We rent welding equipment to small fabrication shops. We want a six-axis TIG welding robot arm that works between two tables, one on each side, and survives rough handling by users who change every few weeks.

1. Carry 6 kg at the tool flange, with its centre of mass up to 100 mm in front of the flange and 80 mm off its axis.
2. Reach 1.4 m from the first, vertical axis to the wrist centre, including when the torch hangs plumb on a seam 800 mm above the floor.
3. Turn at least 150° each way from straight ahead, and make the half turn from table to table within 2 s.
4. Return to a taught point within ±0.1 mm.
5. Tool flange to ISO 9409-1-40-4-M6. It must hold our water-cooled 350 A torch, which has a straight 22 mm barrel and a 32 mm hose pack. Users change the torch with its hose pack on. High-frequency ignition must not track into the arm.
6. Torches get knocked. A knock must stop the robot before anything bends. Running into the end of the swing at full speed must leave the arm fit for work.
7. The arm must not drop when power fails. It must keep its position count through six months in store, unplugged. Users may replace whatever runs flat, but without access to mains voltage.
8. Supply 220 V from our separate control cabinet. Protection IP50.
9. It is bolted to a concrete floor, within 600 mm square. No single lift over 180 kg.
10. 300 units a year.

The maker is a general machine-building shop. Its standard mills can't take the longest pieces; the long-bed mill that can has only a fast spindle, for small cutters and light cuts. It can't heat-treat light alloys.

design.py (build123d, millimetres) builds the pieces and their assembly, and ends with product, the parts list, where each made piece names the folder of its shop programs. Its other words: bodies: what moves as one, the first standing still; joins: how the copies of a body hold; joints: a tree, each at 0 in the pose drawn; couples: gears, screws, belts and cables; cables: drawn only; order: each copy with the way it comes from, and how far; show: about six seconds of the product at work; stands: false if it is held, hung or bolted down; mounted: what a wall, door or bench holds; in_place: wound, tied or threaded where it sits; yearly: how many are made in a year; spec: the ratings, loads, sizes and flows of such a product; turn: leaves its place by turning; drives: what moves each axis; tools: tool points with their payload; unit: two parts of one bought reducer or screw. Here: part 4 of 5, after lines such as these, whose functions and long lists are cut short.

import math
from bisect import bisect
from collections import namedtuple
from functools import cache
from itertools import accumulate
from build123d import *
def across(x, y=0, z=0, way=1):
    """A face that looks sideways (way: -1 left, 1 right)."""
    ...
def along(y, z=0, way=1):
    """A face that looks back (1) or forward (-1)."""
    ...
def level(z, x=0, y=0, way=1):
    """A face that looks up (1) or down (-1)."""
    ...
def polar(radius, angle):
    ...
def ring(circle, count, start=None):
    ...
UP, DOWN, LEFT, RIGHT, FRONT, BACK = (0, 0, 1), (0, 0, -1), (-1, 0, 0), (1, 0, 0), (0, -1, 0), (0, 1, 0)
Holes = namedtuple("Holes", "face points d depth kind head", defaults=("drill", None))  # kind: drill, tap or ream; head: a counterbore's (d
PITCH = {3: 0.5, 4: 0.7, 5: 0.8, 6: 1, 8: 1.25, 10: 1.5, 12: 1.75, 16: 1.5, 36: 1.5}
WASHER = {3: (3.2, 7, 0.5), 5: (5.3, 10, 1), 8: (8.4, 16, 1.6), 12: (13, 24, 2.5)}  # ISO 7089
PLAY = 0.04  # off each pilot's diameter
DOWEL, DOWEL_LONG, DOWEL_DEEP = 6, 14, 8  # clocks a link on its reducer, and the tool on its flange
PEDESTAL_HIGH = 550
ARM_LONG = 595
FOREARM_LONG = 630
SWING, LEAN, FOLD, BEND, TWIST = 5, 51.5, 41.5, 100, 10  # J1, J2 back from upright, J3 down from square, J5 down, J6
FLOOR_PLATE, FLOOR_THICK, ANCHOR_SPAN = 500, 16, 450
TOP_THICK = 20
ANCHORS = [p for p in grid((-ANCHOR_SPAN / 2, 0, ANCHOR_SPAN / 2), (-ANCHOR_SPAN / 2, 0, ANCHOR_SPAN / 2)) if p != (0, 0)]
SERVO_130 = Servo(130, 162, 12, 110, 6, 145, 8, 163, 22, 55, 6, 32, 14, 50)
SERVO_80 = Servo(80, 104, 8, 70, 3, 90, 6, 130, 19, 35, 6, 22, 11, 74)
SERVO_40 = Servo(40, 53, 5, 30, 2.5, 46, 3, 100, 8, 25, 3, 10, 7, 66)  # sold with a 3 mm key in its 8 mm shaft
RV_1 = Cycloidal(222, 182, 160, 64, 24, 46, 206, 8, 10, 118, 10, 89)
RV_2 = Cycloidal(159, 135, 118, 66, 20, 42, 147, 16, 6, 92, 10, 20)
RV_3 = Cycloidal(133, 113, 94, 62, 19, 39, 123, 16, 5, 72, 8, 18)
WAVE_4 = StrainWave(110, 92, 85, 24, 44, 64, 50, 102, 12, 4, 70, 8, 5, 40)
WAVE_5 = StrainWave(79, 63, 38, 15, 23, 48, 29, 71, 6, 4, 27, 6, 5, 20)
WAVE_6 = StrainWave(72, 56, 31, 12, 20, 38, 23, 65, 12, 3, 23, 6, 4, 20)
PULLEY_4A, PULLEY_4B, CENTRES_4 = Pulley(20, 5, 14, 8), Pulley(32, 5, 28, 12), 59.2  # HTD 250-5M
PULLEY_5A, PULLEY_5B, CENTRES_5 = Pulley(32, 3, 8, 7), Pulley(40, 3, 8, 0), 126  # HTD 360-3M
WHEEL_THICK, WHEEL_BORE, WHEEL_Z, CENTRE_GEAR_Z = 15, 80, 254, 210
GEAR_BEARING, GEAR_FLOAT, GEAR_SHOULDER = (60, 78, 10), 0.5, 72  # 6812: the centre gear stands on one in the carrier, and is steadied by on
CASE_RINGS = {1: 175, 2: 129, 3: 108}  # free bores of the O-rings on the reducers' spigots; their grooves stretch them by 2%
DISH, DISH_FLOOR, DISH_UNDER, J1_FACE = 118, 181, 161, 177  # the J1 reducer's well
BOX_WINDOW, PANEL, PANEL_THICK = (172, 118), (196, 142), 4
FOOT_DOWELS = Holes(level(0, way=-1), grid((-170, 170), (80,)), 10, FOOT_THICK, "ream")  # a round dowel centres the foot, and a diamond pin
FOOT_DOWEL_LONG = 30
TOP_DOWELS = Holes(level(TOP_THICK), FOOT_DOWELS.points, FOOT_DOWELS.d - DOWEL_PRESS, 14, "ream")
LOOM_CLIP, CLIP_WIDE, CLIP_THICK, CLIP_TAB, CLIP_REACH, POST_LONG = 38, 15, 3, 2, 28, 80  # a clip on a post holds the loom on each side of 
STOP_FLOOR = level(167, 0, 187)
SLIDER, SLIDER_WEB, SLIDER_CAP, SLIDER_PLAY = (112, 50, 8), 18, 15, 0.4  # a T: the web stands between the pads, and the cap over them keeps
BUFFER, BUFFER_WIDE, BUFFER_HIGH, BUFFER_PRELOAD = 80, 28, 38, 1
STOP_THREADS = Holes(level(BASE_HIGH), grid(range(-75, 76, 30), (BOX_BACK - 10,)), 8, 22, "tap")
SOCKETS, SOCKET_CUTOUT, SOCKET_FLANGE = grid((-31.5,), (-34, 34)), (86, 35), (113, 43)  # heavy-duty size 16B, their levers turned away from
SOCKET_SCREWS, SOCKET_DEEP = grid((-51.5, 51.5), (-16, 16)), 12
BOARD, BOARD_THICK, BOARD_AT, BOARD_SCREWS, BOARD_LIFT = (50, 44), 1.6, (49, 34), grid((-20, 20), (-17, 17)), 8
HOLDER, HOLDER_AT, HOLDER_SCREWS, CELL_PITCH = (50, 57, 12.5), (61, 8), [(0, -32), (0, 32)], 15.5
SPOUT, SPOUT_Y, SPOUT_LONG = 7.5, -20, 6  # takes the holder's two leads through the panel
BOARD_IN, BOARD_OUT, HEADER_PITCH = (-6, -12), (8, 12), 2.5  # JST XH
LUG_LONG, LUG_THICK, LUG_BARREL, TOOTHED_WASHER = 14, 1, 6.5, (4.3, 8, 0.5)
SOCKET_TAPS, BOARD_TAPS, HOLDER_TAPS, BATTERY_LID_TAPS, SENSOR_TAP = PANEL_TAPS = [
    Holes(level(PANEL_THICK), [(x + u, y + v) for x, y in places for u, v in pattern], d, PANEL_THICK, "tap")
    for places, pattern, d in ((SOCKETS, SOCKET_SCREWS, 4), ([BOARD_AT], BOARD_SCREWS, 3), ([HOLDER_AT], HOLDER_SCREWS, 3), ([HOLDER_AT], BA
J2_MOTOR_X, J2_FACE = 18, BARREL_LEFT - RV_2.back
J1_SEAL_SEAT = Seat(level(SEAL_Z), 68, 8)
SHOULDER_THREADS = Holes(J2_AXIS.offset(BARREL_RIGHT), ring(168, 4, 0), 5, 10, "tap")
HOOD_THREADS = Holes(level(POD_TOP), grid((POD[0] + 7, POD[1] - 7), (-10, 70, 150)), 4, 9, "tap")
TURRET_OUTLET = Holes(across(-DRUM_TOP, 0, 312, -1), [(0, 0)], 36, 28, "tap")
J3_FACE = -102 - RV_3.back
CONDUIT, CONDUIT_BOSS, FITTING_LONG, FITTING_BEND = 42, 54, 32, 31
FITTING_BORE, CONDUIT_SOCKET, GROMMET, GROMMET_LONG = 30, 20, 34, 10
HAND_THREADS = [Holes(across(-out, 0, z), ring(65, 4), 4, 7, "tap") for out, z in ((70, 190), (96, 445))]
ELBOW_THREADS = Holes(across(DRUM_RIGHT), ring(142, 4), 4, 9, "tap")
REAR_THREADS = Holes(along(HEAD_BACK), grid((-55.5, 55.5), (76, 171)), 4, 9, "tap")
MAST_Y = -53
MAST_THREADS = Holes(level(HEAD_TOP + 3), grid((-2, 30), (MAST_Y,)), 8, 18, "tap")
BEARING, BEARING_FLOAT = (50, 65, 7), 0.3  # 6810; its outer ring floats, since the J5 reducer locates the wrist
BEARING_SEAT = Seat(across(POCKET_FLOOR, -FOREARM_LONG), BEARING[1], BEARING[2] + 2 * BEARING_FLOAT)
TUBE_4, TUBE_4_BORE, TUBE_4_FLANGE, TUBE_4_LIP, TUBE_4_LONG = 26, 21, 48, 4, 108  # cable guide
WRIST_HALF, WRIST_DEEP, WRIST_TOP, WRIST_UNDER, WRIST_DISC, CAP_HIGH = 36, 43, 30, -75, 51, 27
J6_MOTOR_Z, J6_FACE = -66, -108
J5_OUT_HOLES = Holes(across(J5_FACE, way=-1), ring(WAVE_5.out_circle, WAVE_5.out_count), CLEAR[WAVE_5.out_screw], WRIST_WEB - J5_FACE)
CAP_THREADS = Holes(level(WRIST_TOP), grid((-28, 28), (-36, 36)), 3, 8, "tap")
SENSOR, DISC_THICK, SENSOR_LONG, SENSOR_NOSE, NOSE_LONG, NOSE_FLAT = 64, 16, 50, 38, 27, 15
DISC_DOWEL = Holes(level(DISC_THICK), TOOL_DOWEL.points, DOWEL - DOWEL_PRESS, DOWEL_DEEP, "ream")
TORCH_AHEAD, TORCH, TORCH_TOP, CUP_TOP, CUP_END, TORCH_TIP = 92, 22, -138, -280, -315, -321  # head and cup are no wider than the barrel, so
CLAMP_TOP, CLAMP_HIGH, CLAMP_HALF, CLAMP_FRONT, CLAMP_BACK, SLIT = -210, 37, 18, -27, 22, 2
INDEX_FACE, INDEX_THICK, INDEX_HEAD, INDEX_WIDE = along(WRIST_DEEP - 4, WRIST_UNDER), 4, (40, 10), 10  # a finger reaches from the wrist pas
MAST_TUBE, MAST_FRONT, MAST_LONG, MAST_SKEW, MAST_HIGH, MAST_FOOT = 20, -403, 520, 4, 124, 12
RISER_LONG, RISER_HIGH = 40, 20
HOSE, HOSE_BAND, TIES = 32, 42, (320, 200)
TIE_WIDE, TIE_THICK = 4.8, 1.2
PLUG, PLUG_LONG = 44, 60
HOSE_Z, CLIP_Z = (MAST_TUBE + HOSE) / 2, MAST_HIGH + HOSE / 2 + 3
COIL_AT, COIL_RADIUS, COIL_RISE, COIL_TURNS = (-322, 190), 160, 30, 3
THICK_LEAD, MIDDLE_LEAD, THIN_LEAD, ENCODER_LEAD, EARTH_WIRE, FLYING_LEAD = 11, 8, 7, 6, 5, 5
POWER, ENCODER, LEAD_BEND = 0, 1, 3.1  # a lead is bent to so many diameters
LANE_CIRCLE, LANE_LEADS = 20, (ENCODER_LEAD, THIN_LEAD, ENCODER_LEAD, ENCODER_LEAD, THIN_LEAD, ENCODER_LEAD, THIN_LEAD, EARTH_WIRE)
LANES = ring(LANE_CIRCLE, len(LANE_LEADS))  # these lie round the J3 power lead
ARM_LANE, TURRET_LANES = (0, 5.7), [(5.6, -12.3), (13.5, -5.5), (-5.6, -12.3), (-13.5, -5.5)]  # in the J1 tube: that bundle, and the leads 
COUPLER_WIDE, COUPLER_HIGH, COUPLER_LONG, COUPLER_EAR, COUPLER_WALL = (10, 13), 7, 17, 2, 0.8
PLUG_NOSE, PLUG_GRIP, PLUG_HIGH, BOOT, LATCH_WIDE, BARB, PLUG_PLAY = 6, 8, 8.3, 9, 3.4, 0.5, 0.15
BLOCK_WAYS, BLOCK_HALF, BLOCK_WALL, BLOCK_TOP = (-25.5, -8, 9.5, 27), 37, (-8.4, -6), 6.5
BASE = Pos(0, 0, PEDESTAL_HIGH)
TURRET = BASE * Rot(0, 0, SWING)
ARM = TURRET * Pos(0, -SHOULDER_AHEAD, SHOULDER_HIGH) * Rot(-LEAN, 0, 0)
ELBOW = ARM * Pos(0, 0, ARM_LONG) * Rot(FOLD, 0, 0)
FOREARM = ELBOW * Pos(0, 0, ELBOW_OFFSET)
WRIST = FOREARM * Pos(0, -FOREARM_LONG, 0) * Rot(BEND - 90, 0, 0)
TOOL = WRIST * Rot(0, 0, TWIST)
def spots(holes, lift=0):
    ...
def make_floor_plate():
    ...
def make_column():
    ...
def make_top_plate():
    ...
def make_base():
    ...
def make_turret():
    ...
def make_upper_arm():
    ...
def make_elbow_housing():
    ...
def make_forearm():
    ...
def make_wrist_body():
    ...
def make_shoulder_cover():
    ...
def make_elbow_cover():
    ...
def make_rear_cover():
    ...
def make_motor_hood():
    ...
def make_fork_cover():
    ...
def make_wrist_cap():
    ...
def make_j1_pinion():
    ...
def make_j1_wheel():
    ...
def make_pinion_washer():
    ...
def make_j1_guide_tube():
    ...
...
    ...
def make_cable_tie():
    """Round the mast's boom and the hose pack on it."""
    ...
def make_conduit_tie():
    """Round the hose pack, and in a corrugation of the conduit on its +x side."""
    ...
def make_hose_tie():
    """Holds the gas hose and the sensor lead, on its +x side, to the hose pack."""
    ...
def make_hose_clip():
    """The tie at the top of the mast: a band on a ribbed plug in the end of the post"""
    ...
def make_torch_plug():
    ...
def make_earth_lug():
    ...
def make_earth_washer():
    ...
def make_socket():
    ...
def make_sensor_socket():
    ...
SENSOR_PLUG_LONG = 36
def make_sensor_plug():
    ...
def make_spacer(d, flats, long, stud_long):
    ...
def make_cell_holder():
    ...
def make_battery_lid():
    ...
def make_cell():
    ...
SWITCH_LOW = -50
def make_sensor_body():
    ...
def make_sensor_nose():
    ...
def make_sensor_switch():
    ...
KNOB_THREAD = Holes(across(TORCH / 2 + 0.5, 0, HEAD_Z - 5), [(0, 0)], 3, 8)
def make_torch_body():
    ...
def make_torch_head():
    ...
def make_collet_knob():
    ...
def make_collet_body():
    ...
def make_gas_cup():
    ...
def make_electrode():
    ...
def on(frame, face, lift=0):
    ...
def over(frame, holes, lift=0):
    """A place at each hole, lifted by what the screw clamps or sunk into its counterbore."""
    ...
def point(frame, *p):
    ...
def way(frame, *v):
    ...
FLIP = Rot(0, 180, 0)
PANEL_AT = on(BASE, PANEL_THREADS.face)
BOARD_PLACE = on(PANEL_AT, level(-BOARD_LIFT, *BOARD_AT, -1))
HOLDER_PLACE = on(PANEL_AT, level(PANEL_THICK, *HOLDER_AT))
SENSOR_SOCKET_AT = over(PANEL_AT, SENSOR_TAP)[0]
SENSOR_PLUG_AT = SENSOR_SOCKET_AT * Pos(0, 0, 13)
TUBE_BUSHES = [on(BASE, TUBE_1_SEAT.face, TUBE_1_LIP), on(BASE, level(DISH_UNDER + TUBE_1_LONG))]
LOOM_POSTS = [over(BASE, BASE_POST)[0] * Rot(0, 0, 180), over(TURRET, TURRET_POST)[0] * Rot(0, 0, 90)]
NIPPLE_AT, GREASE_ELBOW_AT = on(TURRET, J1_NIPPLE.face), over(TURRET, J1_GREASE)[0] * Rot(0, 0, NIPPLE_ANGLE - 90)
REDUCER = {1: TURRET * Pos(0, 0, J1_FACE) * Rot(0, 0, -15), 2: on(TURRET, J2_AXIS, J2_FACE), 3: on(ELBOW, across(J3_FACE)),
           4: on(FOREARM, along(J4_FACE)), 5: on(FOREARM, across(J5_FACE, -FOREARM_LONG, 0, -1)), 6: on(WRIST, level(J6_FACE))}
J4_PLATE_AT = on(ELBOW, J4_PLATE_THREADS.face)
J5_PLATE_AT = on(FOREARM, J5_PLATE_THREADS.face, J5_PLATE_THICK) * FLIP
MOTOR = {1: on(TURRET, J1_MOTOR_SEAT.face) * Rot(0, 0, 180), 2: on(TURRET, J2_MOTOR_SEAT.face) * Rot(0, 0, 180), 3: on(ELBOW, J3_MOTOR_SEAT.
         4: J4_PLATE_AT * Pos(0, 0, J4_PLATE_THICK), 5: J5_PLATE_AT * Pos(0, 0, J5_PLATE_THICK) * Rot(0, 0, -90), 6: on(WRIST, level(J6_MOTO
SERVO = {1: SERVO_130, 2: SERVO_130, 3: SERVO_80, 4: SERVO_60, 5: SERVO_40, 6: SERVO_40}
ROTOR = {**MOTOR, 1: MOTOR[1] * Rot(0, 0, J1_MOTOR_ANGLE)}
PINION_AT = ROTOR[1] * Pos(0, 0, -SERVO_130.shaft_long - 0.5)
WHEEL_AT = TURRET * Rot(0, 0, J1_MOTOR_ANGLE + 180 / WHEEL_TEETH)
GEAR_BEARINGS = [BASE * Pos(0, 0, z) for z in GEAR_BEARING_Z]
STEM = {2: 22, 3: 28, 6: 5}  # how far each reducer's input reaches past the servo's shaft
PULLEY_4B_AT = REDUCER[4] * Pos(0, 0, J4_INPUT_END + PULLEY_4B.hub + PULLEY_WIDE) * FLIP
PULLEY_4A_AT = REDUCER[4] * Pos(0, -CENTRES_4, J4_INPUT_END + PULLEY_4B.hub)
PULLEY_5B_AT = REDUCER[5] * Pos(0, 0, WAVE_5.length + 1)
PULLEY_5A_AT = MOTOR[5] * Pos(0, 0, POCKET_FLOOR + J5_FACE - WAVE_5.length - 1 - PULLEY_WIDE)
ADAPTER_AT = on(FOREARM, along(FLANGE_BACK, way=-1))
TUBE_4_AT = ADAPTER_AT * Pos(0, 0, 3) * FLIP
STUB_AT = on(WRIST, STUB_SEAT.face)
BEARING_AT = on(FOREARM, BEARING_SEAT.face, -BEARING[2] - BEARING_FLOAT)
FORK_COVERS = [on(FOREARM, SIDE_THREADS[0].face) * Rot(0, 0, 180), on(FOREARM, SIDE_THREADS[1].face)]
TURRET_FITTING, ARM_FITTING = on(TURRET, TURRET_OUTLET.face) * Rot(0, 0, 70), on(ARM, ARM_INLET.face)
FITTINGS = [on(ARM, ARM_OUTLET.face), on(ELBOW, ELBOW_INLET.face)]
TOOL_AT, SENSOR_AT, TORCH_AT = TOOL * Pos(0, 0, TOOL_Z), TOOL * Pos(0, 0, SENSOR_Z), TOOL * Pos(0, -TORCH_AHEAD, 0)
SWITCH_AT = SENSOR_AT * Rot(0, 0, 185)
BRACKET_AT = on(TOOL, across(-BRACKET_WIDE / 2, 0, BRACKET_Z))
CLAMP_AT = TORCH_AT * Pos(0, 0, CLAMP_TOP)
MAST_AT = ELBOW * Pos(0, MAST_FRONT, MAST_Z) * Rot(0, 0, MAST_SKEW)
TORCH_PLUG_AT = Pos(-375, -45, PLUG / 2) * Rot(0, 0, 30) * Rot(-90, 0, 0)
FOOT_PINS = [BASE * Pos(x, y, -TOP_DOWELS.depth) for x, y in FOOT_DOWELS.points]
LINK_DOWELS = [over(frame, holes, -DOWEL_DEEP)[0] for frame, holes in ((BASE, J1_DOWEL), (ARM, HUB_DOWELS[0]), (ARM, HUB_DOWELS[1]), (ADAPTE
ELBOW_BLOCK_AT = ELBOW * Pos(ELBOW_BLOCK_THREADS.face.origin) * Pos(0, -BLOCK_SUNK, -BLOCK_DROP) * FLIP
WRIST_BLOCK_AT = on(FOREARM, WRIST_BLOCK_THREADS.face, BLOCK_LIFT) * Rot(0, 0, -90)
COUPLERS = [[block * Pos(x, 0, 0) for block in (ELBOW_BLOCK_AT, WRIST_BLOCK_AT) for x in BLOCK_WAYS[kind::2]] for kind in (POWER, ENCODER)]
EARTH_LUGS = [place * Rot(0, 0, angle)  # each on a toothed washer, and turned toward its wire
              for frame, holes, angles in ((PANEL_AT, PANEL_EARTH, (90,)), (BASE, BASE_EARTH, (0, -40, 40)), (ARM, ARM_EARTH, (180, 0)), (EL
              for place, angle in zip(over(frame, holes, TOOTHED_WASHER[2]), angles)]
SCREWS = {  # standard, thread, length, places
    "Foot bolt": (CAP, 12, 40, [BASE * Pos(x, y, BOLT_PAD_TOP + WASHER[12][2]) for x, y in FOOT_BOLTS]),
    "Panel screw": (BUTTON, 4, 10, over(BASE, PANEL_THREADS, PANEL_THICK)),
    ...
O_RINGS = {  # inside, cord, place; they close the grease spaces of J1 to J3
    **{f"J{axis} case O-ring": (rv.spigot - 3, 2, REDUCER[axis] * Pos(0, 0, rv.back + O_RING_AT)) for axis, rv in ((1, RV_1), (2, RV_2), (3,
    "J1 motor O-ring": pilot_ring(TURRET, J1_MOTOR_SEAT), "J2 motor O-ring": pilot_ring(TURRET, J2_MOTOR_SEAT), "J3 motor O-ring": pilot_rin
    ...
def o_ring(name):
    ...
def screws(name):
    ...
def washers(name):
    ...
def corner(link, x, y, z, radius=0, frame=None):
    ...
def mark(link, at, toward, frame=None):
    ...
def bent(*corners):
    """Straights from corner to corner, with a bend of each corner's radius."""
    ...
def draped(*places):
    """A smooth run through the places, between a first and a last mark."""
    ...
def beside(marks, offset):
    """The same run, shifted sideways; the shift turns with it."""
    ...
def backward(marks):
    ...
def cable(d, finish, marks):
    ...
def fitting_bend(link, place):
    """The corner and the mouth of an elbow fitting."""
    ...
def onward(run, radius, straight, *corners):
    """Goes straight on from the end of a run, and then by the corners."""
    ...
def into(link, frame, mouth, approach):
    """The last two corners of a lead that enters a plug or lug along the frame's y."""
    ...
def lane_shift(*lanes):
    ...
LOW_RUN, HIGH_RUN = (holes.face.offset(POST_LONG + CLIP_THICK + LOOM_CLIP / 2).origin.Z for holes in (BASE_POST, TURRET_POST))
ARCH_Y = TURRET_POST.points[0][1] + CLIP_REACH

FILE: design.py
SPARE_LOOP = bent(corner("base", 0, 0, 135), *(corner("base", x, y, LOW_RUN, 47) for x, y in ((0, 0), (0, -114), (95, -114))), corner("base", 95, -60, LOW_RUN))  # lets the panel come out on its leads
ARCH = bent(SPARE_LOOP[0], corner("turret", 0, 0, 312, 100), *(corner("turret", x, ARCH_Y, HIGH_RUN, 41) for x in (-15, 75)), corner("turret", 75, -8, 406))
IN_TURRET = onward(beside(ARCH, lane_shift(ARM_LANE)), FITTING_BEND, 10, corner("turret", 74, 0, 314), corner("turret", 12, -50, 314, 40), corner("turret", -110, 0, TURRET_OUTLET.face.origin.Z, 60), *fitting_bend("turret", TURRET_FITTING))
IN_ARM = bent(*fitting_bend("upper arm", ARM_FITTING)[::-1], corner("upper arm", 0, 0, -42, FITTING_BEND, ARM_FITTING), corner("upper arm", 0, 0, -47, FITTING_BEND, FITTINGS[0]), corner("upper arm", 0, 0, FITTING_LONG, frame=FITTINGS[0]))
IN_ELBOW = bent(corner("elbow", 0, 0, FITTING_LONG, frame=FITTINGS[1]), corner("elbow", 0, 0, -12, 40, FITTINGS[1]), corner("elbow", 0, 0.6, -17, frame=FITTINGS[1]))
SHOULDER_LOOP = [IN_TURRET[-1], mark("turret", (-253, -239, 272), (-0.1, -0.95, 0.25)), mark("turret", (-249, -322, 341), (0.15, -0.45, 0.9)), mark("turret", (-225, -324, 439), (0.25, 0.4, 0.9)),
                 mark("upper arm", (-199, -239, 507), (0.15, 0.95, 0.25), TURRET), IN_ARM[0]]
ELBOW_LOOP = [IN_ARM[-1], mark("upper arm", (-268, -72, -63), (-0.8, -0.2, 0.55), ELBOW), mark("upper arm", (-303, -92, 17), (0.15, -0.1, 1), ELBOW), mark("elbow", (-201, -11, 134), (0.4, 0.85, 0.3)), IN_ELBOW[0]]
LOOM = IN_TURRET + SHOULDER_LOOP[1:-1] + IN_ARM + ELBOW_LOOP[1:-1] + IN_ELBOW


def conduit(loop):
    """Corrugated polyurethane, AD42.5; each end runs to the bottom of its fitting's socket."""
    first, last = ((link, p + toward * depth, toward) for (link, p, toward), depth in ((loop[0], -CONDUIT_SOCKET), (loop[-1], CONDUIT_SOCKET)))
    return cable(CONDUIT, "black plastic", [first, *loop, last])


def grommet_place(mouth, inward):
    """In a fitting's mouth, with its holes on the leads' lanes."""
    (_, p, toward), (_, lane, _) = mouth, beside(LOOM, lane_shift(LANES[0]))[LOOM.index(mouth)]
    return Plane(p, x_dir=lane - p, z_dir=toward).offset(inward * (CONDUIT_SOCKET + GROMMET_LONG / 2) - GROMMET_LONG / 2).location


GROMMETS = [grommet_place(IN_TURRET[-1], -1), grommet_place(IN_ARM[0], 1), grommet_place(IN_ARM[-1], -1), grommet_place(IN_ELBOW[0], 1)]
SHEATHS = "orange plastic", "green plastic"
LUG_MOUTH, PLUG_MOUTH, COUPLER_MOUTH = (0, LUG_LONG, LUG_BARREL / 2), PLUG_GRIP + BOOT, -COUPLER_LONG - BOOT


def lead(d, finish, start, run, end):
    """A run that several leads share, with this lead's own way (straight length, corners) back from its start and on from its end."""
    return cable(d, finish, onward(backward(onward(backward(run), LEAD_BEND * d, *start)), LEAD_BEND * d, *end))


def wire(d, finish, *corners):
    return cable(d, finish, bent(*((*c[:2], LEAD_BEND * d) for c in corners)))


def behind_panel(at, x, y, deep, approach):
    return [corner("base", at[0] + x, at[1] + y, -z, frame=PANEL_AT) for z in (deep + approach, deep)]


def servo_plug(link, axis, kind, approach):
    return into(link, MOTOR[axis], plug_mouths(SERVO[axis])[kind], approach)


def rear_plug(kind, approach, entry):
    """A J2 lead runs along under the servo, from entry behind its flange, and curls round the can into its plug."""
    mouth = rear_mouth(kind)
    x, y, _ = turn = mouth.offset(approach).origin
    return [corner("turret", *p, frame=MOTOR[2]) for p in ((x, y, entry), turn, mouth.origin)]


def base_lead(kind, d, lanes, shared, *end):
    """From its socket in the base, through the spare loop and up the J1 tube."""
    x, y, _ = lane_shift(*lanes)
    run = backward(beside(SPARE_LOOP, lane_shift(*lanes))) + beside(shared, lane_shift(lanes[-1]))[1:]
    wide, high, straight = ((2.9, 0.9, 8), (2.3, 0.5, 68))[kind]  # the bundle fans out, and each kind gathers again behind its socket
    return lead(d, SHEATHS[kind], (10, corner("base", 70 - 4.2 * x, 46, 76 - 2.1 * y), *behind_panel(SOCKETS[kind], wide * x, -high * y, SOCKET_DEEP, straight)), run, end)


def arm_lead(kind, lane, *end):
    return base_lead(kind, LANE_LEADS[lane], (ARM_LANE, LANES[lane]), LOOM, *end)

SERVO_LEADS = [
    base_lead(POWER, THICK_LEAD, TURRET_LANES[0:1], ARCH, 14, *servo_plug("turret", 1, POWER, 35)),
    base_lead(ENCODER, ENCODER_LEAD, TURRET_LANES[1:2], ARCH, 10, *servo_plug("turret", 1, ENCODER, 19)),
    base_lead(POWER, THICK_LEAD, TURRET_LANES[2:3], ARCH, 10, corner("turret", 84, -24, 316), corner("turret", 25, -105, 316), *rear_plug(POWER, 36, 22)),
    base_lead(ENCODER, ENCODER_LEAD, TURRET_LANES[3:4], ARCH, 10, corner("turret", 92, -12, 301), corner("turret", 40, -112, 303), *rear_plug(ENCODER, 40, 30)),
    base_lead(POWER, MIDDLE_LEAD, (ARM_LANE, (0, 0)), LOOM, 82, *servo_plug("elbow", 3, POWER, 18)),
    arm_lead(ENCODER, 0, 49, corner("elbow", 37, 20, 95), *servo_plug("elbow", 3, ENCODER, 11)),
    arm_lead(POWER, 1, 48, *servo_plug("elbow", 4, POWER, 15)),
    arm_lead(ENCODER, 2, 38, *servo_plug("elbow", 4, ENCODER, 8)),
    *(arm_lead(k % 2, 6 - k, straight, corner("elbow", x, PLUG_MOUTH + 23, drop, frame=ELBOW_BLOCK_AT), *into("elbow", ELBOW_BLOCK_AT, (x, PLUG_MOUTH, 0), 23))
      for k, (x, straight, drop) in enumerate(zip(BLOCK_WAYS, (21.5, 19, 20.5, 16), (53, 44, 52, 40)))),
]

# The forearm's loom, from plug block to plug block, and the flying leads of J5 and J6
IN_FOREARM = [[mark(link, (x, y, z), FRONT, FOREARM) for link, y in (("elbow", -15), ("forearm", -280))] for x, z in ring(12, 5, 90)]


def through_window(x, z):
    """Out of the forearm, behind the J5 motor."""
    return corner("forearm", x, -385, z), corner("forearm", 25, -463, z), corner("forearm", 56.5, -486, z)


WRIST_LEADS = [lead(LANE_LEADS[6 - k], SHEATHS[k % 2], (straight, *into("elbow", ELBOW_BLOCK_AT, (x, COUPLER_MOUTH, 0), -8)), IN_FOREARM[lane], (20, *through_window(*at), *into("forearm", WRIST_BLOCK_AT, (x, PLUG_MOUTH, 0), 4)))
               for k, (lane, x, straight, at) in enumerate(zip((4, 0, 1, 2), BLOCK_WAYS, (8, 5, 8, 13), ((6, 12), (-9, 0), (-20, -11.5), (-4, -18))))]


def clock_spring(kind, near, far, end):
    """From the stub's grommet a J6 lead bends over the axis and winds round it, from the plane far to the plane near and up to the angle end; raising the wrist draws it in to R18 at least."""
    side, r = plug_mouths(SERVO_40)[kind][0], LEAD_BEND * FLYING_LEAD
    reach = math.copysign(r * math.sqrt(2), side)
    run = bent(*servo_plug("wrist", 6, kind, 0)[1:], *(corner("wrist", far, u * reach - side, -v * reach, r) for u, v in ((0, 0), (1, 1), (2, 0))))[:-1]
    start, radius = BEND + math.copysign(90, -side), abs(reach - side) + r
    steps = round((end - start) / 45)
    for k in range(steps + 1):
        y, z = polar(radius, start + (end - start) * k / steps)
        run.append(mark("wrist" if k < steps / 2 else "forearm", (far + (near - far) * k / steps, y - FOREARM_LONG, z), (0, -z, y), FOREARM))
    return run


for kind, coil in ((POWER, (61.2, 68, 670)), (ENCODER, (56, 56, 278))):
    j5_way, j6_way = BLOCK_WAYS[kind::2]
    slack = [corner("forearm", u, v, (6, -5.5)[kind]) for u, v in ((0, -415), (37, -415), (37, -470), (75, -505))]
    WRIST_LEADS += [wire(FLYING_LEAD, SHEATHS[kind], *servo_plug("forearm", 5, kind, 9)[::-1], *slack, corner("forearm", 78, -587.5, -j5_way - 24), *into("forearm", WRIST_BLOCK_AT, (j5_way, COUPLER_MOUTH, 0), -17)),
                    cable(FLYING_LEAD, SHEATHS[kind], onward(clock_spring(kind, *coil), LEAD_BEND * FLYING_LEAD, 4, *into("forearm", WRIST_BLOCK_AT, (j6_way, COUPLER_MOUTH, 0), -16)))]

# Earth, battery and sensor wires, and the tube from the J1 grease nipple
EARTH_LANE = beside(LOOM, lane_shift(LANES[7]))
AT_INLET, AT_OUTLET = (LOOM.index(IN_ARM[k]) for k in (4, -5))
PANEL_LUG, SOCKET_LUG, BASE_LUG, LOOM_LUG, ARM_LUG_IN, ARM_LUG_OUT, ELBOW_LUG_IN, ELBOW_LUG_OUT, FOREARM_LUG = (
    into(link, place, LUG_MOUTH, approach) for place, (link, approach) in zip(EARTH_LUGS, [("base", 32)] * 3 + [("base", 26), ("upper arm", 5), ("upper arm", 95), ("elbow", 15), ("elbow", 18), ("forearm", 9)]))
WIRES = [
    wire(EARTH_WIRE, "yellow plastic", *SOCKET_LUG[::-1], corner("base", -10, 115, 70), *behind_panel(SOCKETS[POWER], 38, 0, SOCKET_DEEP, 40)),
    wire(EARTH_WIRE, "yellow plastic", *BASE_LUG[::-1], corner("base", -70, 90, 45), corner("base", -50, 150, 75), *PANEL_LUG),
    lead(EARTH_WIRE, "yellow plastic", (27, corner("base", 24, 14, 44), corner("base", 29, 75, 105), *LOOM_LUG), backward(beside(SPARE_LOOP, lane_shift(ARM_LANE, LANES[7]))) + EARTH_LANE[1:AT_INLET + 1], (11, corner("upper arm", -145, -4, 142), *ARM_LUG_IN)),
    lead(EARTH_WIRE, "yellow plastic", (65, corner("upper arm", -148, -7, 362), *ARM_LUG_OUT), EARTH_LANE[AT_OUTLET:], (33, corner("elbow", -24, 69, 164), *ELBOW_LUG_IN)),
    lead(EARTH_WIRE, "yellow plastic", (23, corner("elbow", 15, 43, 139), *ELBOW_LUG_OUT), IN_FOREARM[3], (43, corner("forearm", -2, -389, 5), corner("forearm", 15, -438, 20), *FOREARM_LUG)),
    wire(6, "white plastic", *into("turret", GREASE_ELBOW_AT, (0, 16, 11), 12)[::-1], *(corner("turret", 0, 0, z, frame=NIPPLE_AT) for z in (-34, -20))),
]
for pole, colour in ((-1, "red plastic"), (1, "black plastic")):
    cells, memory = ([corner("base", u + pole * HEADER_PITCH / 2, v, z, frame=BOARD_PLACE) for z in (BOARD_THICK, 24 + pole)] for u, v in (BOARD_IN, BOARD_OUT))
    WIRES += [wire(1.5, colour, *cells, *behind_panel(HOLDER_AT, -1.5 * pole, SPOUT_Y, SPOUT_LONG - PANEL_THICK, 30)),
              wire(1.5, colour, *memory, *behind_panel(SOCKETS[ENCODER], 36, 9 + 3 * pole, SOCKET_DEEP, 20 + pole)),
              wire(1.5, colour, *behind_panel(SENSOR_TAP.points[0], 0, 3 * pole, 6, 36 - pole)[::-1], *behind_panel(SOCKETS[ENCODER], 36, 3 * pole - 9, SOCKET_DEEP, 30 + pole))]


def tied_beside(on_conduit, side):
    """The hose pack's mark where it is tied to a conduit."""
    link, p, toward = on_conduit
    return link, p + (Vector(side) - toward * toward.dot(Vector(side))).normalized() * HOSE_BAND, toward


# The torch's hose pack: its spare length lies coiled on the floor, then it climbs the arm and arches from the mast to the torch
TIED_TO = SHOULDER_LOOP[2], ELBOW_LOOP[2]
TIED = [tied_beside(TIED_TO[0], way(TURRET, -0.7, -0.8, 0)), tied_beside(TIED_TO[1], way(ELBOW, -0.1, 1, 0))]
CONDUIT_TIES = [Plane(p, x_dir=at - p, z_dir=toward).location for (_, at, _), (_, p, toward) in zip(TIED_TO, TIED)]
COIL = [mark("base", (COIL_AT[0] + x, COIL_AT[1] + y, FLOOR_THICK + HOSE / 2 + k * COIL_RISE / 8 - PEDESTAL_HIGH), (y, -x, COIL_RISE / (2 * math.pi)))
        for k, (x, y) in ((k, polar(COIL_RADIUS - 1.5 * k, 180 - 45 * k)) for k in range(8 * COIL_TURNS + 4))]
HOSE_PACK = [
    mark("base", (0, 0, PLUG_LONG), (0, 0, 1), TORCH_PLUG_AT), *COIL[:-1],
    *draped(COIL[-1], corner("base", -205, 110, -375), corner("base", -238, -20, -275), corner("base", -250, -195, 0), TIED[0])[:-1],
    *draped(TIED[0], corner("turret", -252, -342, 490), corner("upper arm", -240, -95, 65), corner("upper arm", -240, 0, 270), corner("upper arm", -272, 36, 472), corner("upper arm", -300, 0, 533), TIED[1])[:-1],
    *draped(TIED[1], corner("elbow", -200, 84, 185), corner("elbow", -68, 515, 5, frame=MAST_AT), mark("elbow", (0, TIES[0] + 80, HOSE_Z), FRONT, MAST_AT)),
    *(mark("elbow", (0, y, HOSE_Z), FRONT, MAST_AT) for y in TIES), mark("elbow", (0, 85, 95), (0, -1, 1.2), MAST_AT),
    *draped(mark("elbow", (0, 0, CLIP_Z), FRONT, MAST_AT), corner("elbow", -10, -600, 335), corner("wrist", 4, -752, 70, frame=FOREARM), corner("wrist", 18, -768, -42, frame=FOREARM),
            mark("tool", (0, -10, TORCH_TOP + 26), (0, 0.42, -1), TORCH_AT)), mark("tool", (0, 0, TORCH_TOP), (0, 0.35, -1), TORCH_AT)]
GAS_HOSE, SENSOR_LEAD = (beside(HOSE_PACK[::-1], Vector(way(TOOL, *polar(1, angle), 0)) * (HOSE / 2 + 2))[::-1] for angle in (185, 215))
HOSE_TIES = [Plane(HOSE_PACK[k][1], x_dir=GAS_HOSE[k][1] + SENSOR_LEAD[k][1] - HOSE_PACK[k][1] * 2, z_dir=HOSE_PACK[k][2]).location for k in (-16, -12, -2)]
SLEEVE_LAP = [(link, p + toward * by, toward) for link, p, toward in HOSE_PACK[-4:-3] for by in (-TIE_WIDE, TIE_WIDE)]  # two lengths of the pack's sleeve overlap in the arch
GAS_HOSE += [mark("tool", (-30, 14, CLAMP_TOP - 20), (0, 0, -1), TORCH_AT), mark("tool", (-TORCH / 2, 0, KNOB_THREAD.face.origin.Z), (1, -0.2, -0.2), TORCH_AT)]
# The sensor's lead leaves the hose pack at the pedestal, for its own plug on the connector panel; a loop behind the column lets it wrap round the base as J1 turns
SENSOR_LEAD = draped(mark("base", (0, 0, SENSOR_PLUG_LONG), UP, SENSOR_PLUG_AT), corner("base", -60, 335, 0), corner("base", -55, 320, -230), corner("base", -140, 260, -310),
                     corner("base", -230, 150, -230), corner("base", -262, -60, -140), SENSOR_LEAD[len(COIL) + 3]) + SENSOR_LEAD[len(COIL) + 4:]
SENSOR_LEAD += [mark("tool", (-36, 30, CLAMP_TOP - 10), (-0.1, 1, -0.6), TORCH_AT), mark("tool", (SENSOR / 2 + 7, 0, SWITCH_LOW), (0, 0, 1), SWITCH_AT)]


if __name__ == "__main__":
    fork_cover, lid, fitting, socket, standoff, cell = make_fork_cover(), make_hand_hole_lid(), make_straight_fitting(), make_socket(), make_spacer(3, 5.5, BOARD_LIFT, 4), make_cell()
    anchor, anchor_nut, foot_dowel = make_pin(12, FLOOR_THICK + 36), make_anchor_nut(), make_pin(FOOT_DOWELS.d, FOOT_DOWEL_LONG)
    tie, conduit_tie, hose_tie, grommet = make_cable_tie(), make_conduit_tie(), make_hose_tie(), make_grommet()
    buffer, bush, post, clip, lug, earth_washer, link_dowel = make_j1_buffer(), make_tube_bush(), make_spacer(6, 10, POST_LONG, 9), make_loom_clip(), make_earth_lug(), make_earth_washer(), make_diamond_pin()
    assembly = Compound(children=[
        Pos(0, 0, 0) * make_floor_plate(),  # Floor plate-1
        Pos(0, 0, FLOOR_THICK) * make_column(),  # Column-1
        Pos(0, 0, PEDESTAL_HIGH - TOP_THICK) * make_top_plate(),  # Top plate-1
        *[Pos(x, y, 0) * anchor for x, y in ANCHORS],  # Anchor
        *[Pos(x, y, FLOOR_THICK) * make_washer(12) for x, y in ANCHORS],  # Anchor washer
        *[Pos(x, y, FLOOR_THICK + WASHER[12][2]) * anchor_nut for x, y in ANCHORS],  # Anchor nut
        FOOT_PINS[0] * foot_dowel,  # Foot dowel-1
        FOOT_PINS[1] * Rot(0, 0, 90) * make_diamond_pin(FOOT_DOWELS.d, FOOT_DOWEL_LONG, TOP_DOWELS.depth),  # Foot diamond pin-1
        BASE * make_base(),  # Base-1
        on(BASE, STOP_FLOOR) * make_stop_slider(),  # Stop slider-1
        *[on(BASE, STOP_FLOOR) * Pos(side * (SLIDER_WEB + BUFFER) / 2, 0, 0) * buffer for side in (-1, 1)],  # J1 buffer
        on(BASE, STOP_THREADS.face) * make_stop_keeper(),  # Stop keeper-1
        *[place * link_dowel for place in LINK_DOWELS],  # Link dowel
        PANEL_AT * make_connector_panel(),  # Connector panel-1
        PANEL_AT * Pos(*SOCKETS[0], PANEL_THICK) * Rot(0, 0, 180) * socket,  # Power socket-1
        PANEL_AT * Pos(*SOCKETS[1], PANEL_THICK) * socket,  # Signal socket-1
        SENSOR_SOCKET_AT * make_sensor_socket(),  # Sensor socket-1
        SENSOR_PLUG_AT * make_sensor_plug(),  # Sensor plug-1
        *[BOARD_PLACE * Pos(x, y, -BOARD_LIFT) * standoff for x, y in BOARD_SCREWS],  # Standoff
        BOARD_PLACE * make_battery_board(),  # Battery board-1
        HOLDER_PLACE * make_cell_holder(),  # Cell holder-1
        HOLDER_PLACE * make_battery_lid(),  # Battery lid-1
        *[HOLDER_PLACE * Pos(k * CELL_PITCH, 0, 8.65) * Rot(90 + 180 * k, 0, 0) * Pos(0, 0, -25.15) * cell for k in (-1, 0, 1)],  # Cell
        REDUCER[1] * make_rv_case(RV_1),  # J1 reducer case-1
        BASE * Pos(0, 0, J1_FACE) * make_rv_carrier(RV_1),  # J1 reducer carrier-1
        WHEEL_AT * make_centre_gear(),  # J1 centre gear-1
        *[place * make_bearing_ring(GEAR_BEARING, True) for place in GEAR_BEARINGS],  # Gear bearing outer ring
        *[place * make_bearing_ring(GEAR_BEARING, False) for place in GEAR_BEARINGS],  # Gear bearing inner ring
        WHEEL_AT * Pos(0, 0, WHEEL_Z) * make_j1_wheel(),  # J1 wheel-1
        PINION_AT * make_j1_pinion(),  # J1 pinion-1
        PINION_AT * FLIP * make_pinion_washer(),  # Pinion washer-1
        BASE * Pos(0, 0, DISH_UNDER) * make_j1_guide_tube(),  # J1 guide tube-1
        *[place * bush for place in TUBE_BUSHES],  # Tube bush
        *[place * post for place in LOOM_POSTS],  # Loom post
        *[place * Pos(0, 0, POST_LONG) * clip for place in LOOM_POSTS],  # Loom clip
        NIPPLE_AT * make_grease_nipple(),  # Grease nipple-1
        GREASE_ELBOW_AT * make_grease_elbow(),  # Grease elbow-1
        on(TURRET, J1_SEAL_SEAT.face, -J1_SEAL_SEAT.depth) * make_lip_seal(),  # J1 lip seal-1
        o_ring("J1 case O-ring"),  # J1 case O-ring-1
        o_ring("J1 motor O-ring"),  # J1 motor O-ring-1
        o_ring("J1 tube O-ring"),  # J1 tube O-ring-1
        o_ring("J1 drain O-ring"),  # J1 drain O-ring-1
        o_ring("J2 case O-ring"),  # J2 case O-ring-1
        o_ring("J2 motor O-ring"),  # J2 motor O-ring-1
        o_ring("J2 hub O-ring"),  # J2 hub O-ring-1
        o_ring("J3 case O-ring"),  # J3 case O-ring-1
        o_ring("J3 motor O-ring"),  # J3 motor O-ring-1
        o_ring("J3 hub O-ring"),  # J3 hub O-ring-1
        MOTOR[1] * make_servo_stator(SERVO[1]),  # J1 servo stator-1
        ROTOR[1] * make_servo_rotor(SERVO[1]),  # J1 servo rotor-1
        ROTOR[1] * make_key(SERVO[1]),  # J1 key-1
        MOTOR[2] * make_servo_stator(SERVO[2], rear_plugs=True),  # J2 servo stator-1
        ROTOR[2] * make_servo_rotor(SERVO[2]),  # J2 servo rotor-1
        ROTOR[2] * make_key(SERVO[2]),  # J2 key-1
        MOTOR[3] * make_servo_stator(SERVO[3]),  # J3 servo stator-1
        ROTOR[3] * make_servo_rotor(SERVO[3]),  # J3 servo rotor-1
        ROTOR[3] * make_key(SERVO[3]),  # J3 key-1
        MOTOR[4] * make_servo_stator(SERVO[4]),  # J4 servo stator-1
        ROTOR[4] * make_servo_rotor(SERVO[4]),  # J4 servo rotor-1
        ROTOR[4] * make_key(SERVO[4]),  # J4 key-1
        MOTOR[5] * make_servo_stator(SERVO[5]),  # J5 servo stator-1
        ROTOR[5] * make_servo_rotor(SERVO[5]),  # J5 servo rotor-1
        ROTOR[5] * make_key(SERVO[5]),  # J5 key-1
        MOTOR[6] * make_servo_stator(SERVO[6]),  # J6 servo stator-1
        ROTOR[6] * make_servo_rotor(SERVO[6]),  # J6 servo rotor-1
        ROTOR[6] * make_key(SERVO[6]),  # J6 key-1
        TURRET * make_turret(),  # Turret-1
        on(TURRET, HOOD_THREADS.face) * make_motor_hood(),  # Motor hood-1
        on(TURRET, SHOULDER_THREADS.face) * make_shoulder_cover(),  # Shoulder cover-1
        REDUCER[2] * make_rv_case(RV_2),  # J2 reducer case-1
        on(ARM, across(J2_FACE)) * make_rv_carrier(RV_2),  # J2 reducer carrier-1
        MOTOR[2] * make_input_gear(SERVO_130, RV_2.bore - 1, STEM[2]),  # J2 input gear-1
        ARM * make_upper_arm(),  # Upper arm-1
        *[on(ARM, holes.face) * lid for holes in HAND_THREADS],  # Hand hole lid
        *[place * fitting for place in FITTINGS],  # Straight fitting
        ARM_FITTING * make_flanged_fitting(),  # Flanged fitting-1
        on(ARM_FITTING, along(8 - FITTING_BEND - FITTING_LONG, FITTING_BEND, -1)) * make_band_clamp(),  # Band clamp-1
        TURRET_FITTING * make_swivel_fitting(),  # Swivel fitting-1
        *[place * grommet for place in GROMMETS],  # Grommet
        REDUCER[3] * make_rv_case(RV_3),  # J3 reducer case-1
        on(ARM, across(J3_FACE, 0, ARM_LONG)) * make_rv_carrier(RV_3),  # J3 reducer carrier-1
        MOTOR[3] * make_input_gear(SERVO_80, RV_3.bore - 1, STEM[3]),  # J3 input gear-1
        ELBOW * make_elbow_housing(),  # Elbow housing-1
        on(ELBOW, ELBOW_THREADS.face) * make_elbow_cover(),  # Elbow cover-1
        on(ELBOW, REAR_THREADS.face) * make_rear_cover(),  # Rear cover-1
        ELBOW_BLOCK_AT * make_elbow_plug_block(),  # Elbow plug block-1
        REDUCER[4] * make_wave_housing(WAVE_4),  # J4 reducer housing-1
        REDUCER[4] * make_wave_output(WAVE_4, TUBE_4 + 1),  # J4 reducer output-1
        REDUCER[4] * make_j4_input(),  # J4 wave generator-1
        J4_PLATE_AT * make_j4_motor_plate(),  # J4 motor plate-1
        PULLEY_4A_AT * make_pulley(PULLEY_4A),  # J4 small pulley-1
        PULLEY_4B_AT * make_pulley(PULLEY_4B),  # J4 large pulley-1
        PULLEY_4B_AT * Rot(0, 0, -90) * make_belt(PULLEY_4B, PULLEY_4A, CENTRES_4),  # J4 belt-1
        ADAPTER_AT * make_j4_adapter(),  # J4 adapter-1
        TUBE_4_AT * make_j4_guide_tube(),  # J4 guide tube-1
        FOREARM * make_forearm(),  # Forearm-1
        *[place * fork_cover for place in FORK_COVERS],  # Fork cover
        REDUCER[5] * make_wave_housing(WAVE_5),  # J5 reducer housing-1
        on(WRIST, J5_OUT_HOLES.face) * make_wave_output(WAVE_5, 8),  # J5 reducer output-1
        REDUCER[5] * make_j5_input(),  # J5 wave generator-1
        REDUCER[5] * Pos(0, 0, J5_KEY_SHIFT) * make_key(SERVO_40),  # J5 input key-1
        J5_PLATE_AT * make_j5_motor_plate(),  # J5 motor plate-1
        PULLEY_5A_AT * make_pulley(PULLEY_5A),  # J5 small pulley-1
        PULLEY_5B_AT * make_pulley(PULLEY_5B),  # J5 large pulley-1
        PULLEY_5B_AT * Rot(0, 0, 180) * make_belt(PULLEY_5B, PULLEY_5A, CENTRES_5),  # J5 belt-1
        BEARING_AT * make_bearing_ring(BEARING, True),  # Wrist bearing outer ring-1
        BEARING_AT * make_bearing_ring(BEARING, False),  # Wrist bearing inner ring-1
        on(FOREARM, BEARING_SEAT.face) * make_bearing_retainer(),  # Bearing retainer-1
        STUB_AT * make_wrist_stub(),  # Wrist stub-1
        STUB_AT * Pos(0, 0, -3.5) * make_stub_grommet(),  # Stub grommet-1
        WRIST_BLOCK_AT * make_wrist_plug_block(),  # Wrist plug block-1
        *[place * make_coupler(POWER) for place in COUPLERS[POWER]],  # Motor coupler
        *[place * make_plug(POWER) for place in COUPLERS[POWER]],  # Motor plug
        *[place * make_coupler(ENCODER) for place in COUPLERS[ENCODER]],  # Encoder coupler
        *[place * make_plug(ENCODER) for place in COUPLERS[ENCODER]],  # Encoder plug
        WRIST * make_wrist_body(),  # Wrist body-1
        on(WRIST, CAP_THREADS.face) * make_wrist_cap(),  # Wrist cap-1
        on(WRIST, INDEX_FACE) * make_j6_index(),  # J6 index-1

        WRIST * Pos(0, 0, WRIST_UNDER) * make_j6_motor_mount(),  # J6 motor mount-1
        REDUCER[6] * make_wave_housing(WAVE_6),  # J6 reducer housing-1
        on(TOOL, level(J6_FACE)) * make_wave_output(WAVE_6, 8),  # J6 reducer output-1
        MOTOR[6] * make_input_gear(SERVO_40, WAVE_6.bore, STEM[6]),  # J6 wave generator-1
        TOOL_AT * make_tool_flange(),  # Tool flange-1
        TOOL_AT * make_flange_hub(),  # Flange hub-1
        over(SENSOR_AT, DISC_DOWEL, -DOWEL_DEEP)[0] * make_diamond_pin(),  # Tool dowel-1
        SENSOR_AT * make_sensor_disc(),  # Sensor disc-1
        SENSOR_AT * make_sensor_body(),  # Shock sensor-1
        SENSOR_AT * make_sensor_nose(),  # Sensor nose-1
        SWITCH_AT * make_sensor_switch(),  # Sensor terminal box-1
        BRACKET_AT * make_torch_bracket(),  # Torch bracket-1
        CLAMP_AT * make_torch_clamp(),  # Torch clamp-1
        CLAMP_AT * make_torch_sleeve(),  # Torch sleeve-1
        TORCH_AT * make_torch_body(),  # Torch body-1
        TORCH_AT * make_torch_head(),  # Torch head-1
        on(TORCH_AT, KNOB_THREAD.face) * make_collet_knob(),  # Collet knob-1
        TORCH_AT * make_collet_body(),  # Collet body-1
        TORCH_AT * make_gas_cup(),  # Gas cup-1
        TORCH_AT * make_electrode(),  # Electrode-1
        on(ELBOW, MAST_THREADS.face) * make_mast_foot(),  # Mast foot-1
        MAST_AT * Pos(0, MAST_Y - MAST_FRONT, -MAST_TUBE / 2 - RISER_HIGH) * make_mast_riser(),  # Mast riser-1
        on(MAST_AT, across(0)) * make_mast_boom(),  # Mast boom-1
        on(MAST_AT, across(0, way=-1)) * Rot(0, 0, 90) * make_mast_post(),  # Mast post-1
        *[on(MAST_AT, along(y, HOSE_Z)) * Rot(0, 0, -90) * tie for y in TIES],  # Cable tie
        *[place * conduit_tie for place in CONDUIT_TIES],  # Conduit tie
        *[place * hose_tie for place in HOSE_TIES],  # Hose tie
        MAST_AT * Pos(0, 0, CLIP_Z) * make_hose_clip(),  # Hose clip-1
        TORCH_PLUG_AT * make_torch_plug(),  # Torch plug-1
        *[place * lug for place in EARTH_LUGS],  # Earth lug
        *[place * Pos(0, 0, -TOOTHED_WASHER[2]) * earth_washer for place in EARTH_LUGS],  # Earth washer
        *screws("Earth screw"),  # Earth screw
        *washers("Bonding screw"),  # Bonding washer
        *screws("Bonding screw"),  # Bonding screw
        *screws("Keeper screw"),  # Keeper screw
        *screws("Clip screw"),  # Clip screw
        *screws("Block screw"),  # Block screw
        *screws("Battery lid screw"),  # Battery lid screw
        *washers("Foot bolt"),  # Foot washer
        *washers("J4 plate screw"),  # J4 plate washer
        *washers("J5 plate screw"),  # J5 plate washer
        *screws("Foot bolt"),  # Foot bolt
        *screws("Panel screw"),  # Panel screw
        *screws("Socket screw"),  # Socket screw
        *screws("Board screw"),  # Board screw
        *screws("Holder screw"),  # Holder screw
        *screws("J1 case screw"),  # J1 case screw
        *screws("J1 output screw"),  # J1 output screw
        *screws("J1 tube screw"),  # J1 tube screw
        *screws("J1 wheel screw"),  # J1 wheel screw
        *screws("J1 shaft screw"),  # J1 shaft screw
        *screws("J1 motor screw"),  # J1 motor screw
        *screws("J2 case screw"),  # J2 case screw
        *screws("J2 output screw"),  # J2 output screw
        *screws("J2 shaft screw"),  # J2 shaft screw
        *screws("J2 motor screw"),  # J2 motor screw
        *screws("J3 case screw"),  # J3 case screw
        *screws("J3 output screw"),  # J3 output screw
        *screws("J3 shaft screw"),  # J3 shaft screw
        *screws("J3 motor screw"),  # J3 motor screw
        *screws("J4 case screw"),  # J4 case screw
        *screws("J4 output screw"),  # J4 output screw
        *screws("J4 pulley screw"),  # J4 pulley screw
        *screws("J4 motor screw"),  # J4 motor screw
        *screws("J4 plate screw"),  # J4 plate screw
        *screws("J4 tube screw"),  # J4 tube screw
        *screws("Forearm screw"),  # Forearm screw
        *screws("J5 case screw"),  # J5 case screw
        *screws("J5 output screw"),  # J5 output screw
        *screws("J5 motor screw"),  # J5 motor screw
        *screws("J5 plate screw"),  # J5 plate screw
        *screws("Stub screw"),  # Stub screw
        *screws("Retainer screw"),  # Retainer screw
        *screws("J6 case screw"),  # J6 case screw
        *screws("J6 output screw"),  # J6 output screw
        *screws("Index screw"),  # Index screw
        *screws("Flange screw"),  # Flange screw
        *screws("J6 shaft screw"),  # J6 shaft screw
        *screws("J6 motor screw"),  # J6 motor screw
        *screws("Set screw"),  # Set screw
        *screws("Grease plug"),  # Grease plug
        *screws("Vent plug"),  # Vent plug
        *screws("Fixture plug"),  # Fixture plug
        *screws("Deck screw"),  # Deck screw
        *screws("Hood screw"),  # Hood screw
        *screws("Shoulder cover screw"),  # Shoulder cover screw
        *screws("Lid screw"),  # Lid screw
        *screws("Fitting screw"),  # Fitting screw
        *screws("Elbow cover screw"),  # Elbow cover screw
        *screws("Rear cover screw"),  # Rear cover screw
        *screws("Fork cover screw"),  # Fork cover screw
        *screws("Cap screw"),  # Cap screw
        *screws("Disc screw"),  # Disc screw
        *screws("Sensor screw"),  # Sensor screw
        *screws("Bracket screw"),  # Bracket screw
        *screws("Tongue screw"),  # Tongue screw
        *screws("Pinch screw"),  # Pinch screw
        *screws("Collar screw"),  # Collar screw
        *screws("Mast screw"),  # Mast screw
    ])


# ---------------------------------------------------------------- product

COUNTS = {"Anchor": 8, "Anchor washer": 8, "Anchor nut": 8, "Foot washer": 4, "Standoff": 4, "Cell": 3, "Gear bearing outer ring": 2, "Gear bearing inner ring": 2, "Hand hole lid": 2, "Fork cover": 2, "Cable tie": 2, "Conduit tie": 2, "Hose tie": len(HOSE_TIES), "Grommet": 4, "J4 plate washer": 4, "J5 plate washer": 4,
          "Motor coupler": 4, "Motor plug": 4, "Encoder coupler": 4, "Encoder plug": 4, "J1 buffer": 2, "Link dowel": len(LINK_DOWELS), "Tube bush": 2, "Loom post": 2, "Loom clip": 2, "Earth lug": len(EARTH_LUGS), "Earth washer": len(EARTH_LUGS), **{name: len(screw[3]) for name, screw in SCREWS.items()}}


def each(*names):
    """All copies of these pieces; a name with a number is that copy alone."""
    return [copy for name in names for copy in ([name] if name[-2] == "-" else [f"{name}-{k + 1}" for k in range(COUNTS.get(name, 1))])]


def earth_points(*numbers):
    return [f"Earth {name}-{k}" for k in numbers for name in ("washer", "lug", "screw")]


def connectors(part, *numbers):
    return [f"{name} {part}-{k}" for k in numbers for name in ("Motor", "Encoder")]


def made(material, finish, *names):
    return {name: {"folder": name.lower().replace(" ", "_"), "material": material, "finish": finish} for name in names}


def threads(holes, male=False, fine=0):
    return [{"male": male, "d": holes.d, "pitch": fine or PITCH[holes.d], "from": point(spot), "to": point(spot, 0, 0, -holes.depth)} for spot in spots(holes)]


def stud(d, long, fine=0):
    return threads(Holes(level(0), [(0, 0)], d, long), True, fine)


def bought(name, grams, finish="steel", material="steel", tapped=()):
    return {"bought": name, "material": material, "finish": finish, "grams": grams, **({"threads": tapped} if tapped else {})}


def parallel_key(s):
    return bought(f"parallel key DIN 6885 B {s.key}x{s.key}x{s.key_long}", round(s.key ** 2 * s.key_long * 0.00785, 1))


def diamond_pin(d, long, deep, grams):
    return bought(f"diamond locating pin, hardened and ground, shank {d} m6 x {deep}, head {d - PLAY:g} x {long - deep}", grams)


def servo(axis, rating, grams):
    s = SERVO[axis]
    name = f"AC servo motor {rating}, 220 V, {s.flange} flange, with shaft seal, 24 V brake and 17-bit absolute encoder" + ", high-flex flying leads" * (s is SERVO_40) + ", angled plugs at the rear" * (axis == 2)
    return {f"J{axis} servo stator": bought(name, round(0.78 * grams), "black paint"),
            f"J{axis} servo rotor": bought(name, round(0.22 * grams), tapped=threads(Holes(level(-s.shaft_long, way=-1), [(0, 0)], end_thread(s), 2.5 * end_thread(s)))),
            f"J{axis} key": parallel_key(s)}


def put(frame, toward, *names, travel=120):
    return {"put": each(*names) if names[0][0] != "@" else list(names), "from": way(frame, *toward), "travel": travel}


def drive_in(name, first=0, count=None, travel=5):
    _, _, long, places = SCREWS[name]
    return {"put": each(name)[first:][:count], "from": way(places[first], 0, 0, 1), "travel": long + travel}


def hang_belt(name, frame, slack, centres, off):
    """The belt's wide end goes over the motor's flanged pulley."""
    return {"put": each(name), "path": [[centres * c for c in way(frame, *slack)], [40 * c for c in way(frame, *off)]]}


def singly(step):
    return [{**step, "put": [copy]} for copy in step["put"]]


def bond(*lugs):
    """Toothed washer, lug and screw at these earth points."""
    return [step for k in lugs for step in (*(put(EARTH_LUGS[k], UP, f"Earth {name}-{k + 1}", travel=15) for name in ("washer", "lug")), drive_in("Earth screw", k, 1))]


def clip_loom(k):
    return put(LOOM_POSTS[k], UP, f"Loom post-{k + 1}"), put(LOOM_POSTS[k], UP, f"Loom clip-{k + 1}"), drive_in("Clip screw", k, 1)


def group(name, start, *steps):
    return {"group": name, "steps": [{"put": each(*start)}, *steps]}


def hinge(name, parent, child, frame, axis=(0, 0, 1), span=None):
    return {"name": name, "type": "hinge", "on": parent, "moves": child, "at": point(frame), "axis": way(frame, *axis), **({"range": list(span)} if span else {})}


WHITE, BLACK, GREY = "#f1efe4 paint", "#161616 paint", "#46525a paint"
BRIGHT_SCREWS = "Forearm screw", "Shoulder cover screw", "Elbow cover screw", "Rear cover screw", "Cap screw"
RV_1_NAME = "hollow cycloidal reducer RV-50C, 32.54:1, 490 N m, with main bearings, seal and centre gear"
RV_2_NAME = "cycloidal reducer RV-42N, 126:1, 412 N m, with main bearings, seal and input gear"
RV_3_NAME = "cycloidal reducer RV-25N, 126:1, 245 N m, with main bearings, seal and input gear"
WAVE_4_NAME = "hollow strain wave reducer size 25, 50:1, 39 N m, sealed, with crossed-roller bearing"
WAVE_5_NAME = "strain wave reducer size 17, 80:1, 22 N m, sealed, with crossed-roller bearing and input shaft"
WAVE_6_NAME = "strain wave reducer size 14, 50:1, 7 N m, sealed, with crossed-roller bearing"
SENSOR_NAME = "torch shock sensor 24 V with break contact, yielding 8 mm or 10 degrees"
TORCH_NAME = "water-cooled TIG machine torch 350 A with collet, 2.4 mm tungsten and alumina cup"

product = {
    "name": "Six-axis TIG welding robot on a pedestal",
    "yearly": 300,
    "pieces": {
        **made("mild steel S235", BLACK, "Floor plate", "Column", "Top plate"),
        **made("mild steel S235", GREY, "Mast foot", "Mast riser"),
        **made("structural steel S355", GREY, "Mast boom", "Mast post"),
        **made("mild steel S235", WHITE, "Connector panel", "Hand hole lid", "Stop keeper"),
        **made("mild steel S235", "zinc steel", "J4 motor plate", "J5 motor plate", "Bearing retainer", "J6 index"),
        **made("cast iron", WHITE, "Base"),
        **made("ductile iron", WHITE, "Turret", "Upper arm"),
        **made("aluminium A356", WHITE, "Elbow housing", "Forearm", "Wrist body", "Motor hood", "Shoulder cover", "Elbow cover", "Rear cover", "Fork cover", "Wrist cap"),
        **made("aluminium 6061-T6", WHITE, "J4 adapter", "J6 motor mount"),
        **made("aluminium 6061-T6", "aluminium", "Sensor disc", "Torch clamp"),
        **made("aluminium 7075-T6", "aluminium", "Torch bracket"),
        **made("case-hardening steel 16MnCr5", "steel", "J1 pinion", "J1 wheel"),
        **made("steel C45", "blackened steel", "J1 guide tube", "Pinion washer", "Wrist stub", "Tool flange", "Flange hub"),
        **made("alloy steel 42CrMo4", "blackened steel", "Stop slider"),
        **made("TPU", "black rubber", "J1 buffer"),
        **made("acetal (POM)", "black plastic", "J4 guide tube"),
        **made("phenolic laminate", "#2b2420 plastic", "Torch sleeve"),
        **made("PA12", "white plastic", "Elbow plug block", "Wrist plug block"),
        **made("FR4", "green plastic", "Battery board"),
        **servo(1, "1.5 kW 4.8 N m 9 A", 7000), **servo(2, "1.5 kW 4.8 N m 9 A", 7000), **servo(3, "750 W 2.4 N m 4.5 A", 3100),
        **servo(4, "200 W 0.64 N m 1.6 A", 1300), **servo(5, "100 W 0.32 N m 1.1 A", 650), **servo(6, "100 W 0.32 N m 1.1 A", 650),
        "J1 reducer case": bought(RV_1_NAME, 5600), "J1 reducer carrier": bought(RV_1_NAME, 7700, tapped=threads(output_threads(RV_1))), "J1 centre gear": bought(RV_1_NAME, 1900, tapped=threads(CENTRE_THREADS)),
        "J2 reducer case": bought(RV_2_NAME, 2100), "J2 reducer carrier": bought(RV_2_NAME, 4200, tapped=threads(output_threads(RV_2))), "J2 input gear": bought(RV_2_NAME, 190),
        "J3 reducer case": bought(RV_3_NAME, 1400), "J3 reducer carrier": bought(RV_3_NAME, 2400, tapped=threads(output_threads(RV_3))), "J3 input gear": bought(RV_3_NAME, 140),
        "J4 reducer housing": bought(WAVE_4_NAME, 1250), "J4 reducer output": bought(WAVE_4_NAME, 700, tapped=threads(output_threads(WAVE_4))), "J4 wave generator": bought(WAVE_4_NAME, 190, tapped=threads(J4_INPUT_THREADS)),
        "J5 reducer housing": bought(WAVE_5_NAME, 510), "J5 reducer output": bought(WAVE_5_NAME, 120, tapped=threads(output_threads(WAVE_5))), "J5 wave generator": bought(WAVE_5_NAME, 40),
        "J6 reducer housing": bought(WAVE_6_NAME, 350, "aluminium"), "J6 reducer output": bought(WAVE_6_NAME, 65, tapped=threads(output_threads(WAVE_6))), "J6 wave generator": bought(WAVE_6_NAME, 35),
        "J4 small pulley": bought("timing pulley HTD 20-5M-09, flanged, bore 14 with keyway", 28, "aluminium", "aluminium", threads(set_screw_hole(PULLEY_4A))),
        "J4 large pulley": bought("timing pulley HTD 32-5M-09, without flanges, bore 28, with pilot 40 and four screw holes", 75, "aluminium", "aluminium"),
        "J5 small pulley": bought("timing pulley HTD 32-3M-09, flanged, bore 8 with keyway", 28, "aluminium", "aluminium", threads(set_screw_hole(PULLEY_5A))),
        "J5 large pulley": bought("timing pulley HTD 40-3M-09, without flanges, bore 8 with keyway", 34, "aluminium", "aluminium", threads(set_screw_hole(PULLEY_5B))),
        "J5 input key": parallel_key(SERVO_40),
        "J4 belt": bought("timing belt HTD 250-5M-09", 9, "black rubber", "rubber"),
        "J5 belt": bought("timing belt HTD 360-3M-09", 8, "black rubber", "rubber"),
        "Gear bearing outer ring": bought("ball bearing 6812, 60x78x10", 74), "Gear bearing inner ring": bought("ball bearing 6812, 60x78x10", 32),
        "Wrist bearing outer ring": bought("ball bearing 6810-2RS C3, 50x65x7", 36), "Wrist bearing inner ring": bought("ball bearing 6810-2RS C3, 50x65x7", 16),
        "J1 lip seal": bought("rotary shaft seal DIN 3760 52x68x8 NBR", 17, "black rubber", "rubber NBR"),
        **{name: {"bought": f"ORING {inside}x{cord}", "material": "rubber NBR"} for name, (inside, cord, _) in O_RINGS.items() if "case" not in name},
        **{f"J{axis} case O-ring": bought(f"O-ring {free}x2, NBR 70", round(0.0125 * free, 1), "black rubber", "rubber NBR") for axis, free in CASE_RINGS.items()},
        "Grommet": bought("slit multi-hole cable grommet 34, holes 8, 3 x 7, 4 x 6 and 5", 9, "black rubber", "rubber NBR"),
        "Stub grommet": bought("slit multi-hole cable grommet 29, two holes 5", 6, "black rubber", "rubber NBR"),
        "Tube bush": bought("flanged polymer plain bush 42x46x16", 8, "black plastic", "PA6"),
        "Loom post": bought("hexagon spacer M6x80, male and female", 54, "zinc steel", "steel", stud(6, 9) + threads(Holes(level(POST_LONG), [(0, 0)], 6, 12))),
        "Loom clip": bought("rubber-lined P-clip DIN 3016, 38x15", 28, "zinc steel"),
        **{f"{name} {part}": bought(f"{what}, Micro-Fit 3.0, {poles}, 600 V 5 A, keyed, with shrink boot", grams, "black plastic", "PA6")
           for name, poles, grams in (("Motor", "6 poles", 2.5), ("Encoder", "8 poles with one for the shield", 3)) for part, what in (("coupler", "panel connector with snap ears"), ("plug", "latching cable plug"))},
        "Band clamp": bought("worm-drive band clamp DIN 3017, 40-60 x 9", 18, "steel", "stainless steel 304"),
        "Grease nipple": bought("bulkhead grease nipple M10 with union for tube 6", 20, "brass", "brass", stud(10, 10)),
        "Grease elbow": bought("swivel elbow union M10 for grease tube 6", 18, "brass", "brass", stud(10, 8)),
        "Straight fitting": bought("conduit fitting AD42.5 with locking clip, straight, M36x1.5", 45, "black plastic", "PA6", stud(36, 12)),
        "Flanged fitting": bought("conduit fitting AD42.5 with locking clip, 90 degrees, flanged", 90, "black plastic", "PA6"),
        "Swivel fitting": bought("conduit fitting AD42.5 with locking clip, 90 degrees, swivelling, M36x1.5", 80, "black plastic", "PA6", stud(36, 12)),
        "Cable tie": bought("cable tie 4.8 x 200", 1.5, "black plastic", "PA6"), "Conduit tie": bought("cable tie 4.8 x 300", 2, "black plastic", "PA6"), "Hose tie": bought("cable tie 4.8 x 160", 1, "black plastic", "PA6"),
        "Hose clip": bought("hose clip 42 on a ribbed plug for square tube 20x2", 9, "black plastic", "PA6"),
        "Torch plug": bought("central plug of the TIG hose pack, for current, water, gas and signal", 180, "black rubber", "brass"),
        "Earth lug": bought("crimp ring terminal M4, 4 mm2, protective earth", 2, "tin", "copper"),
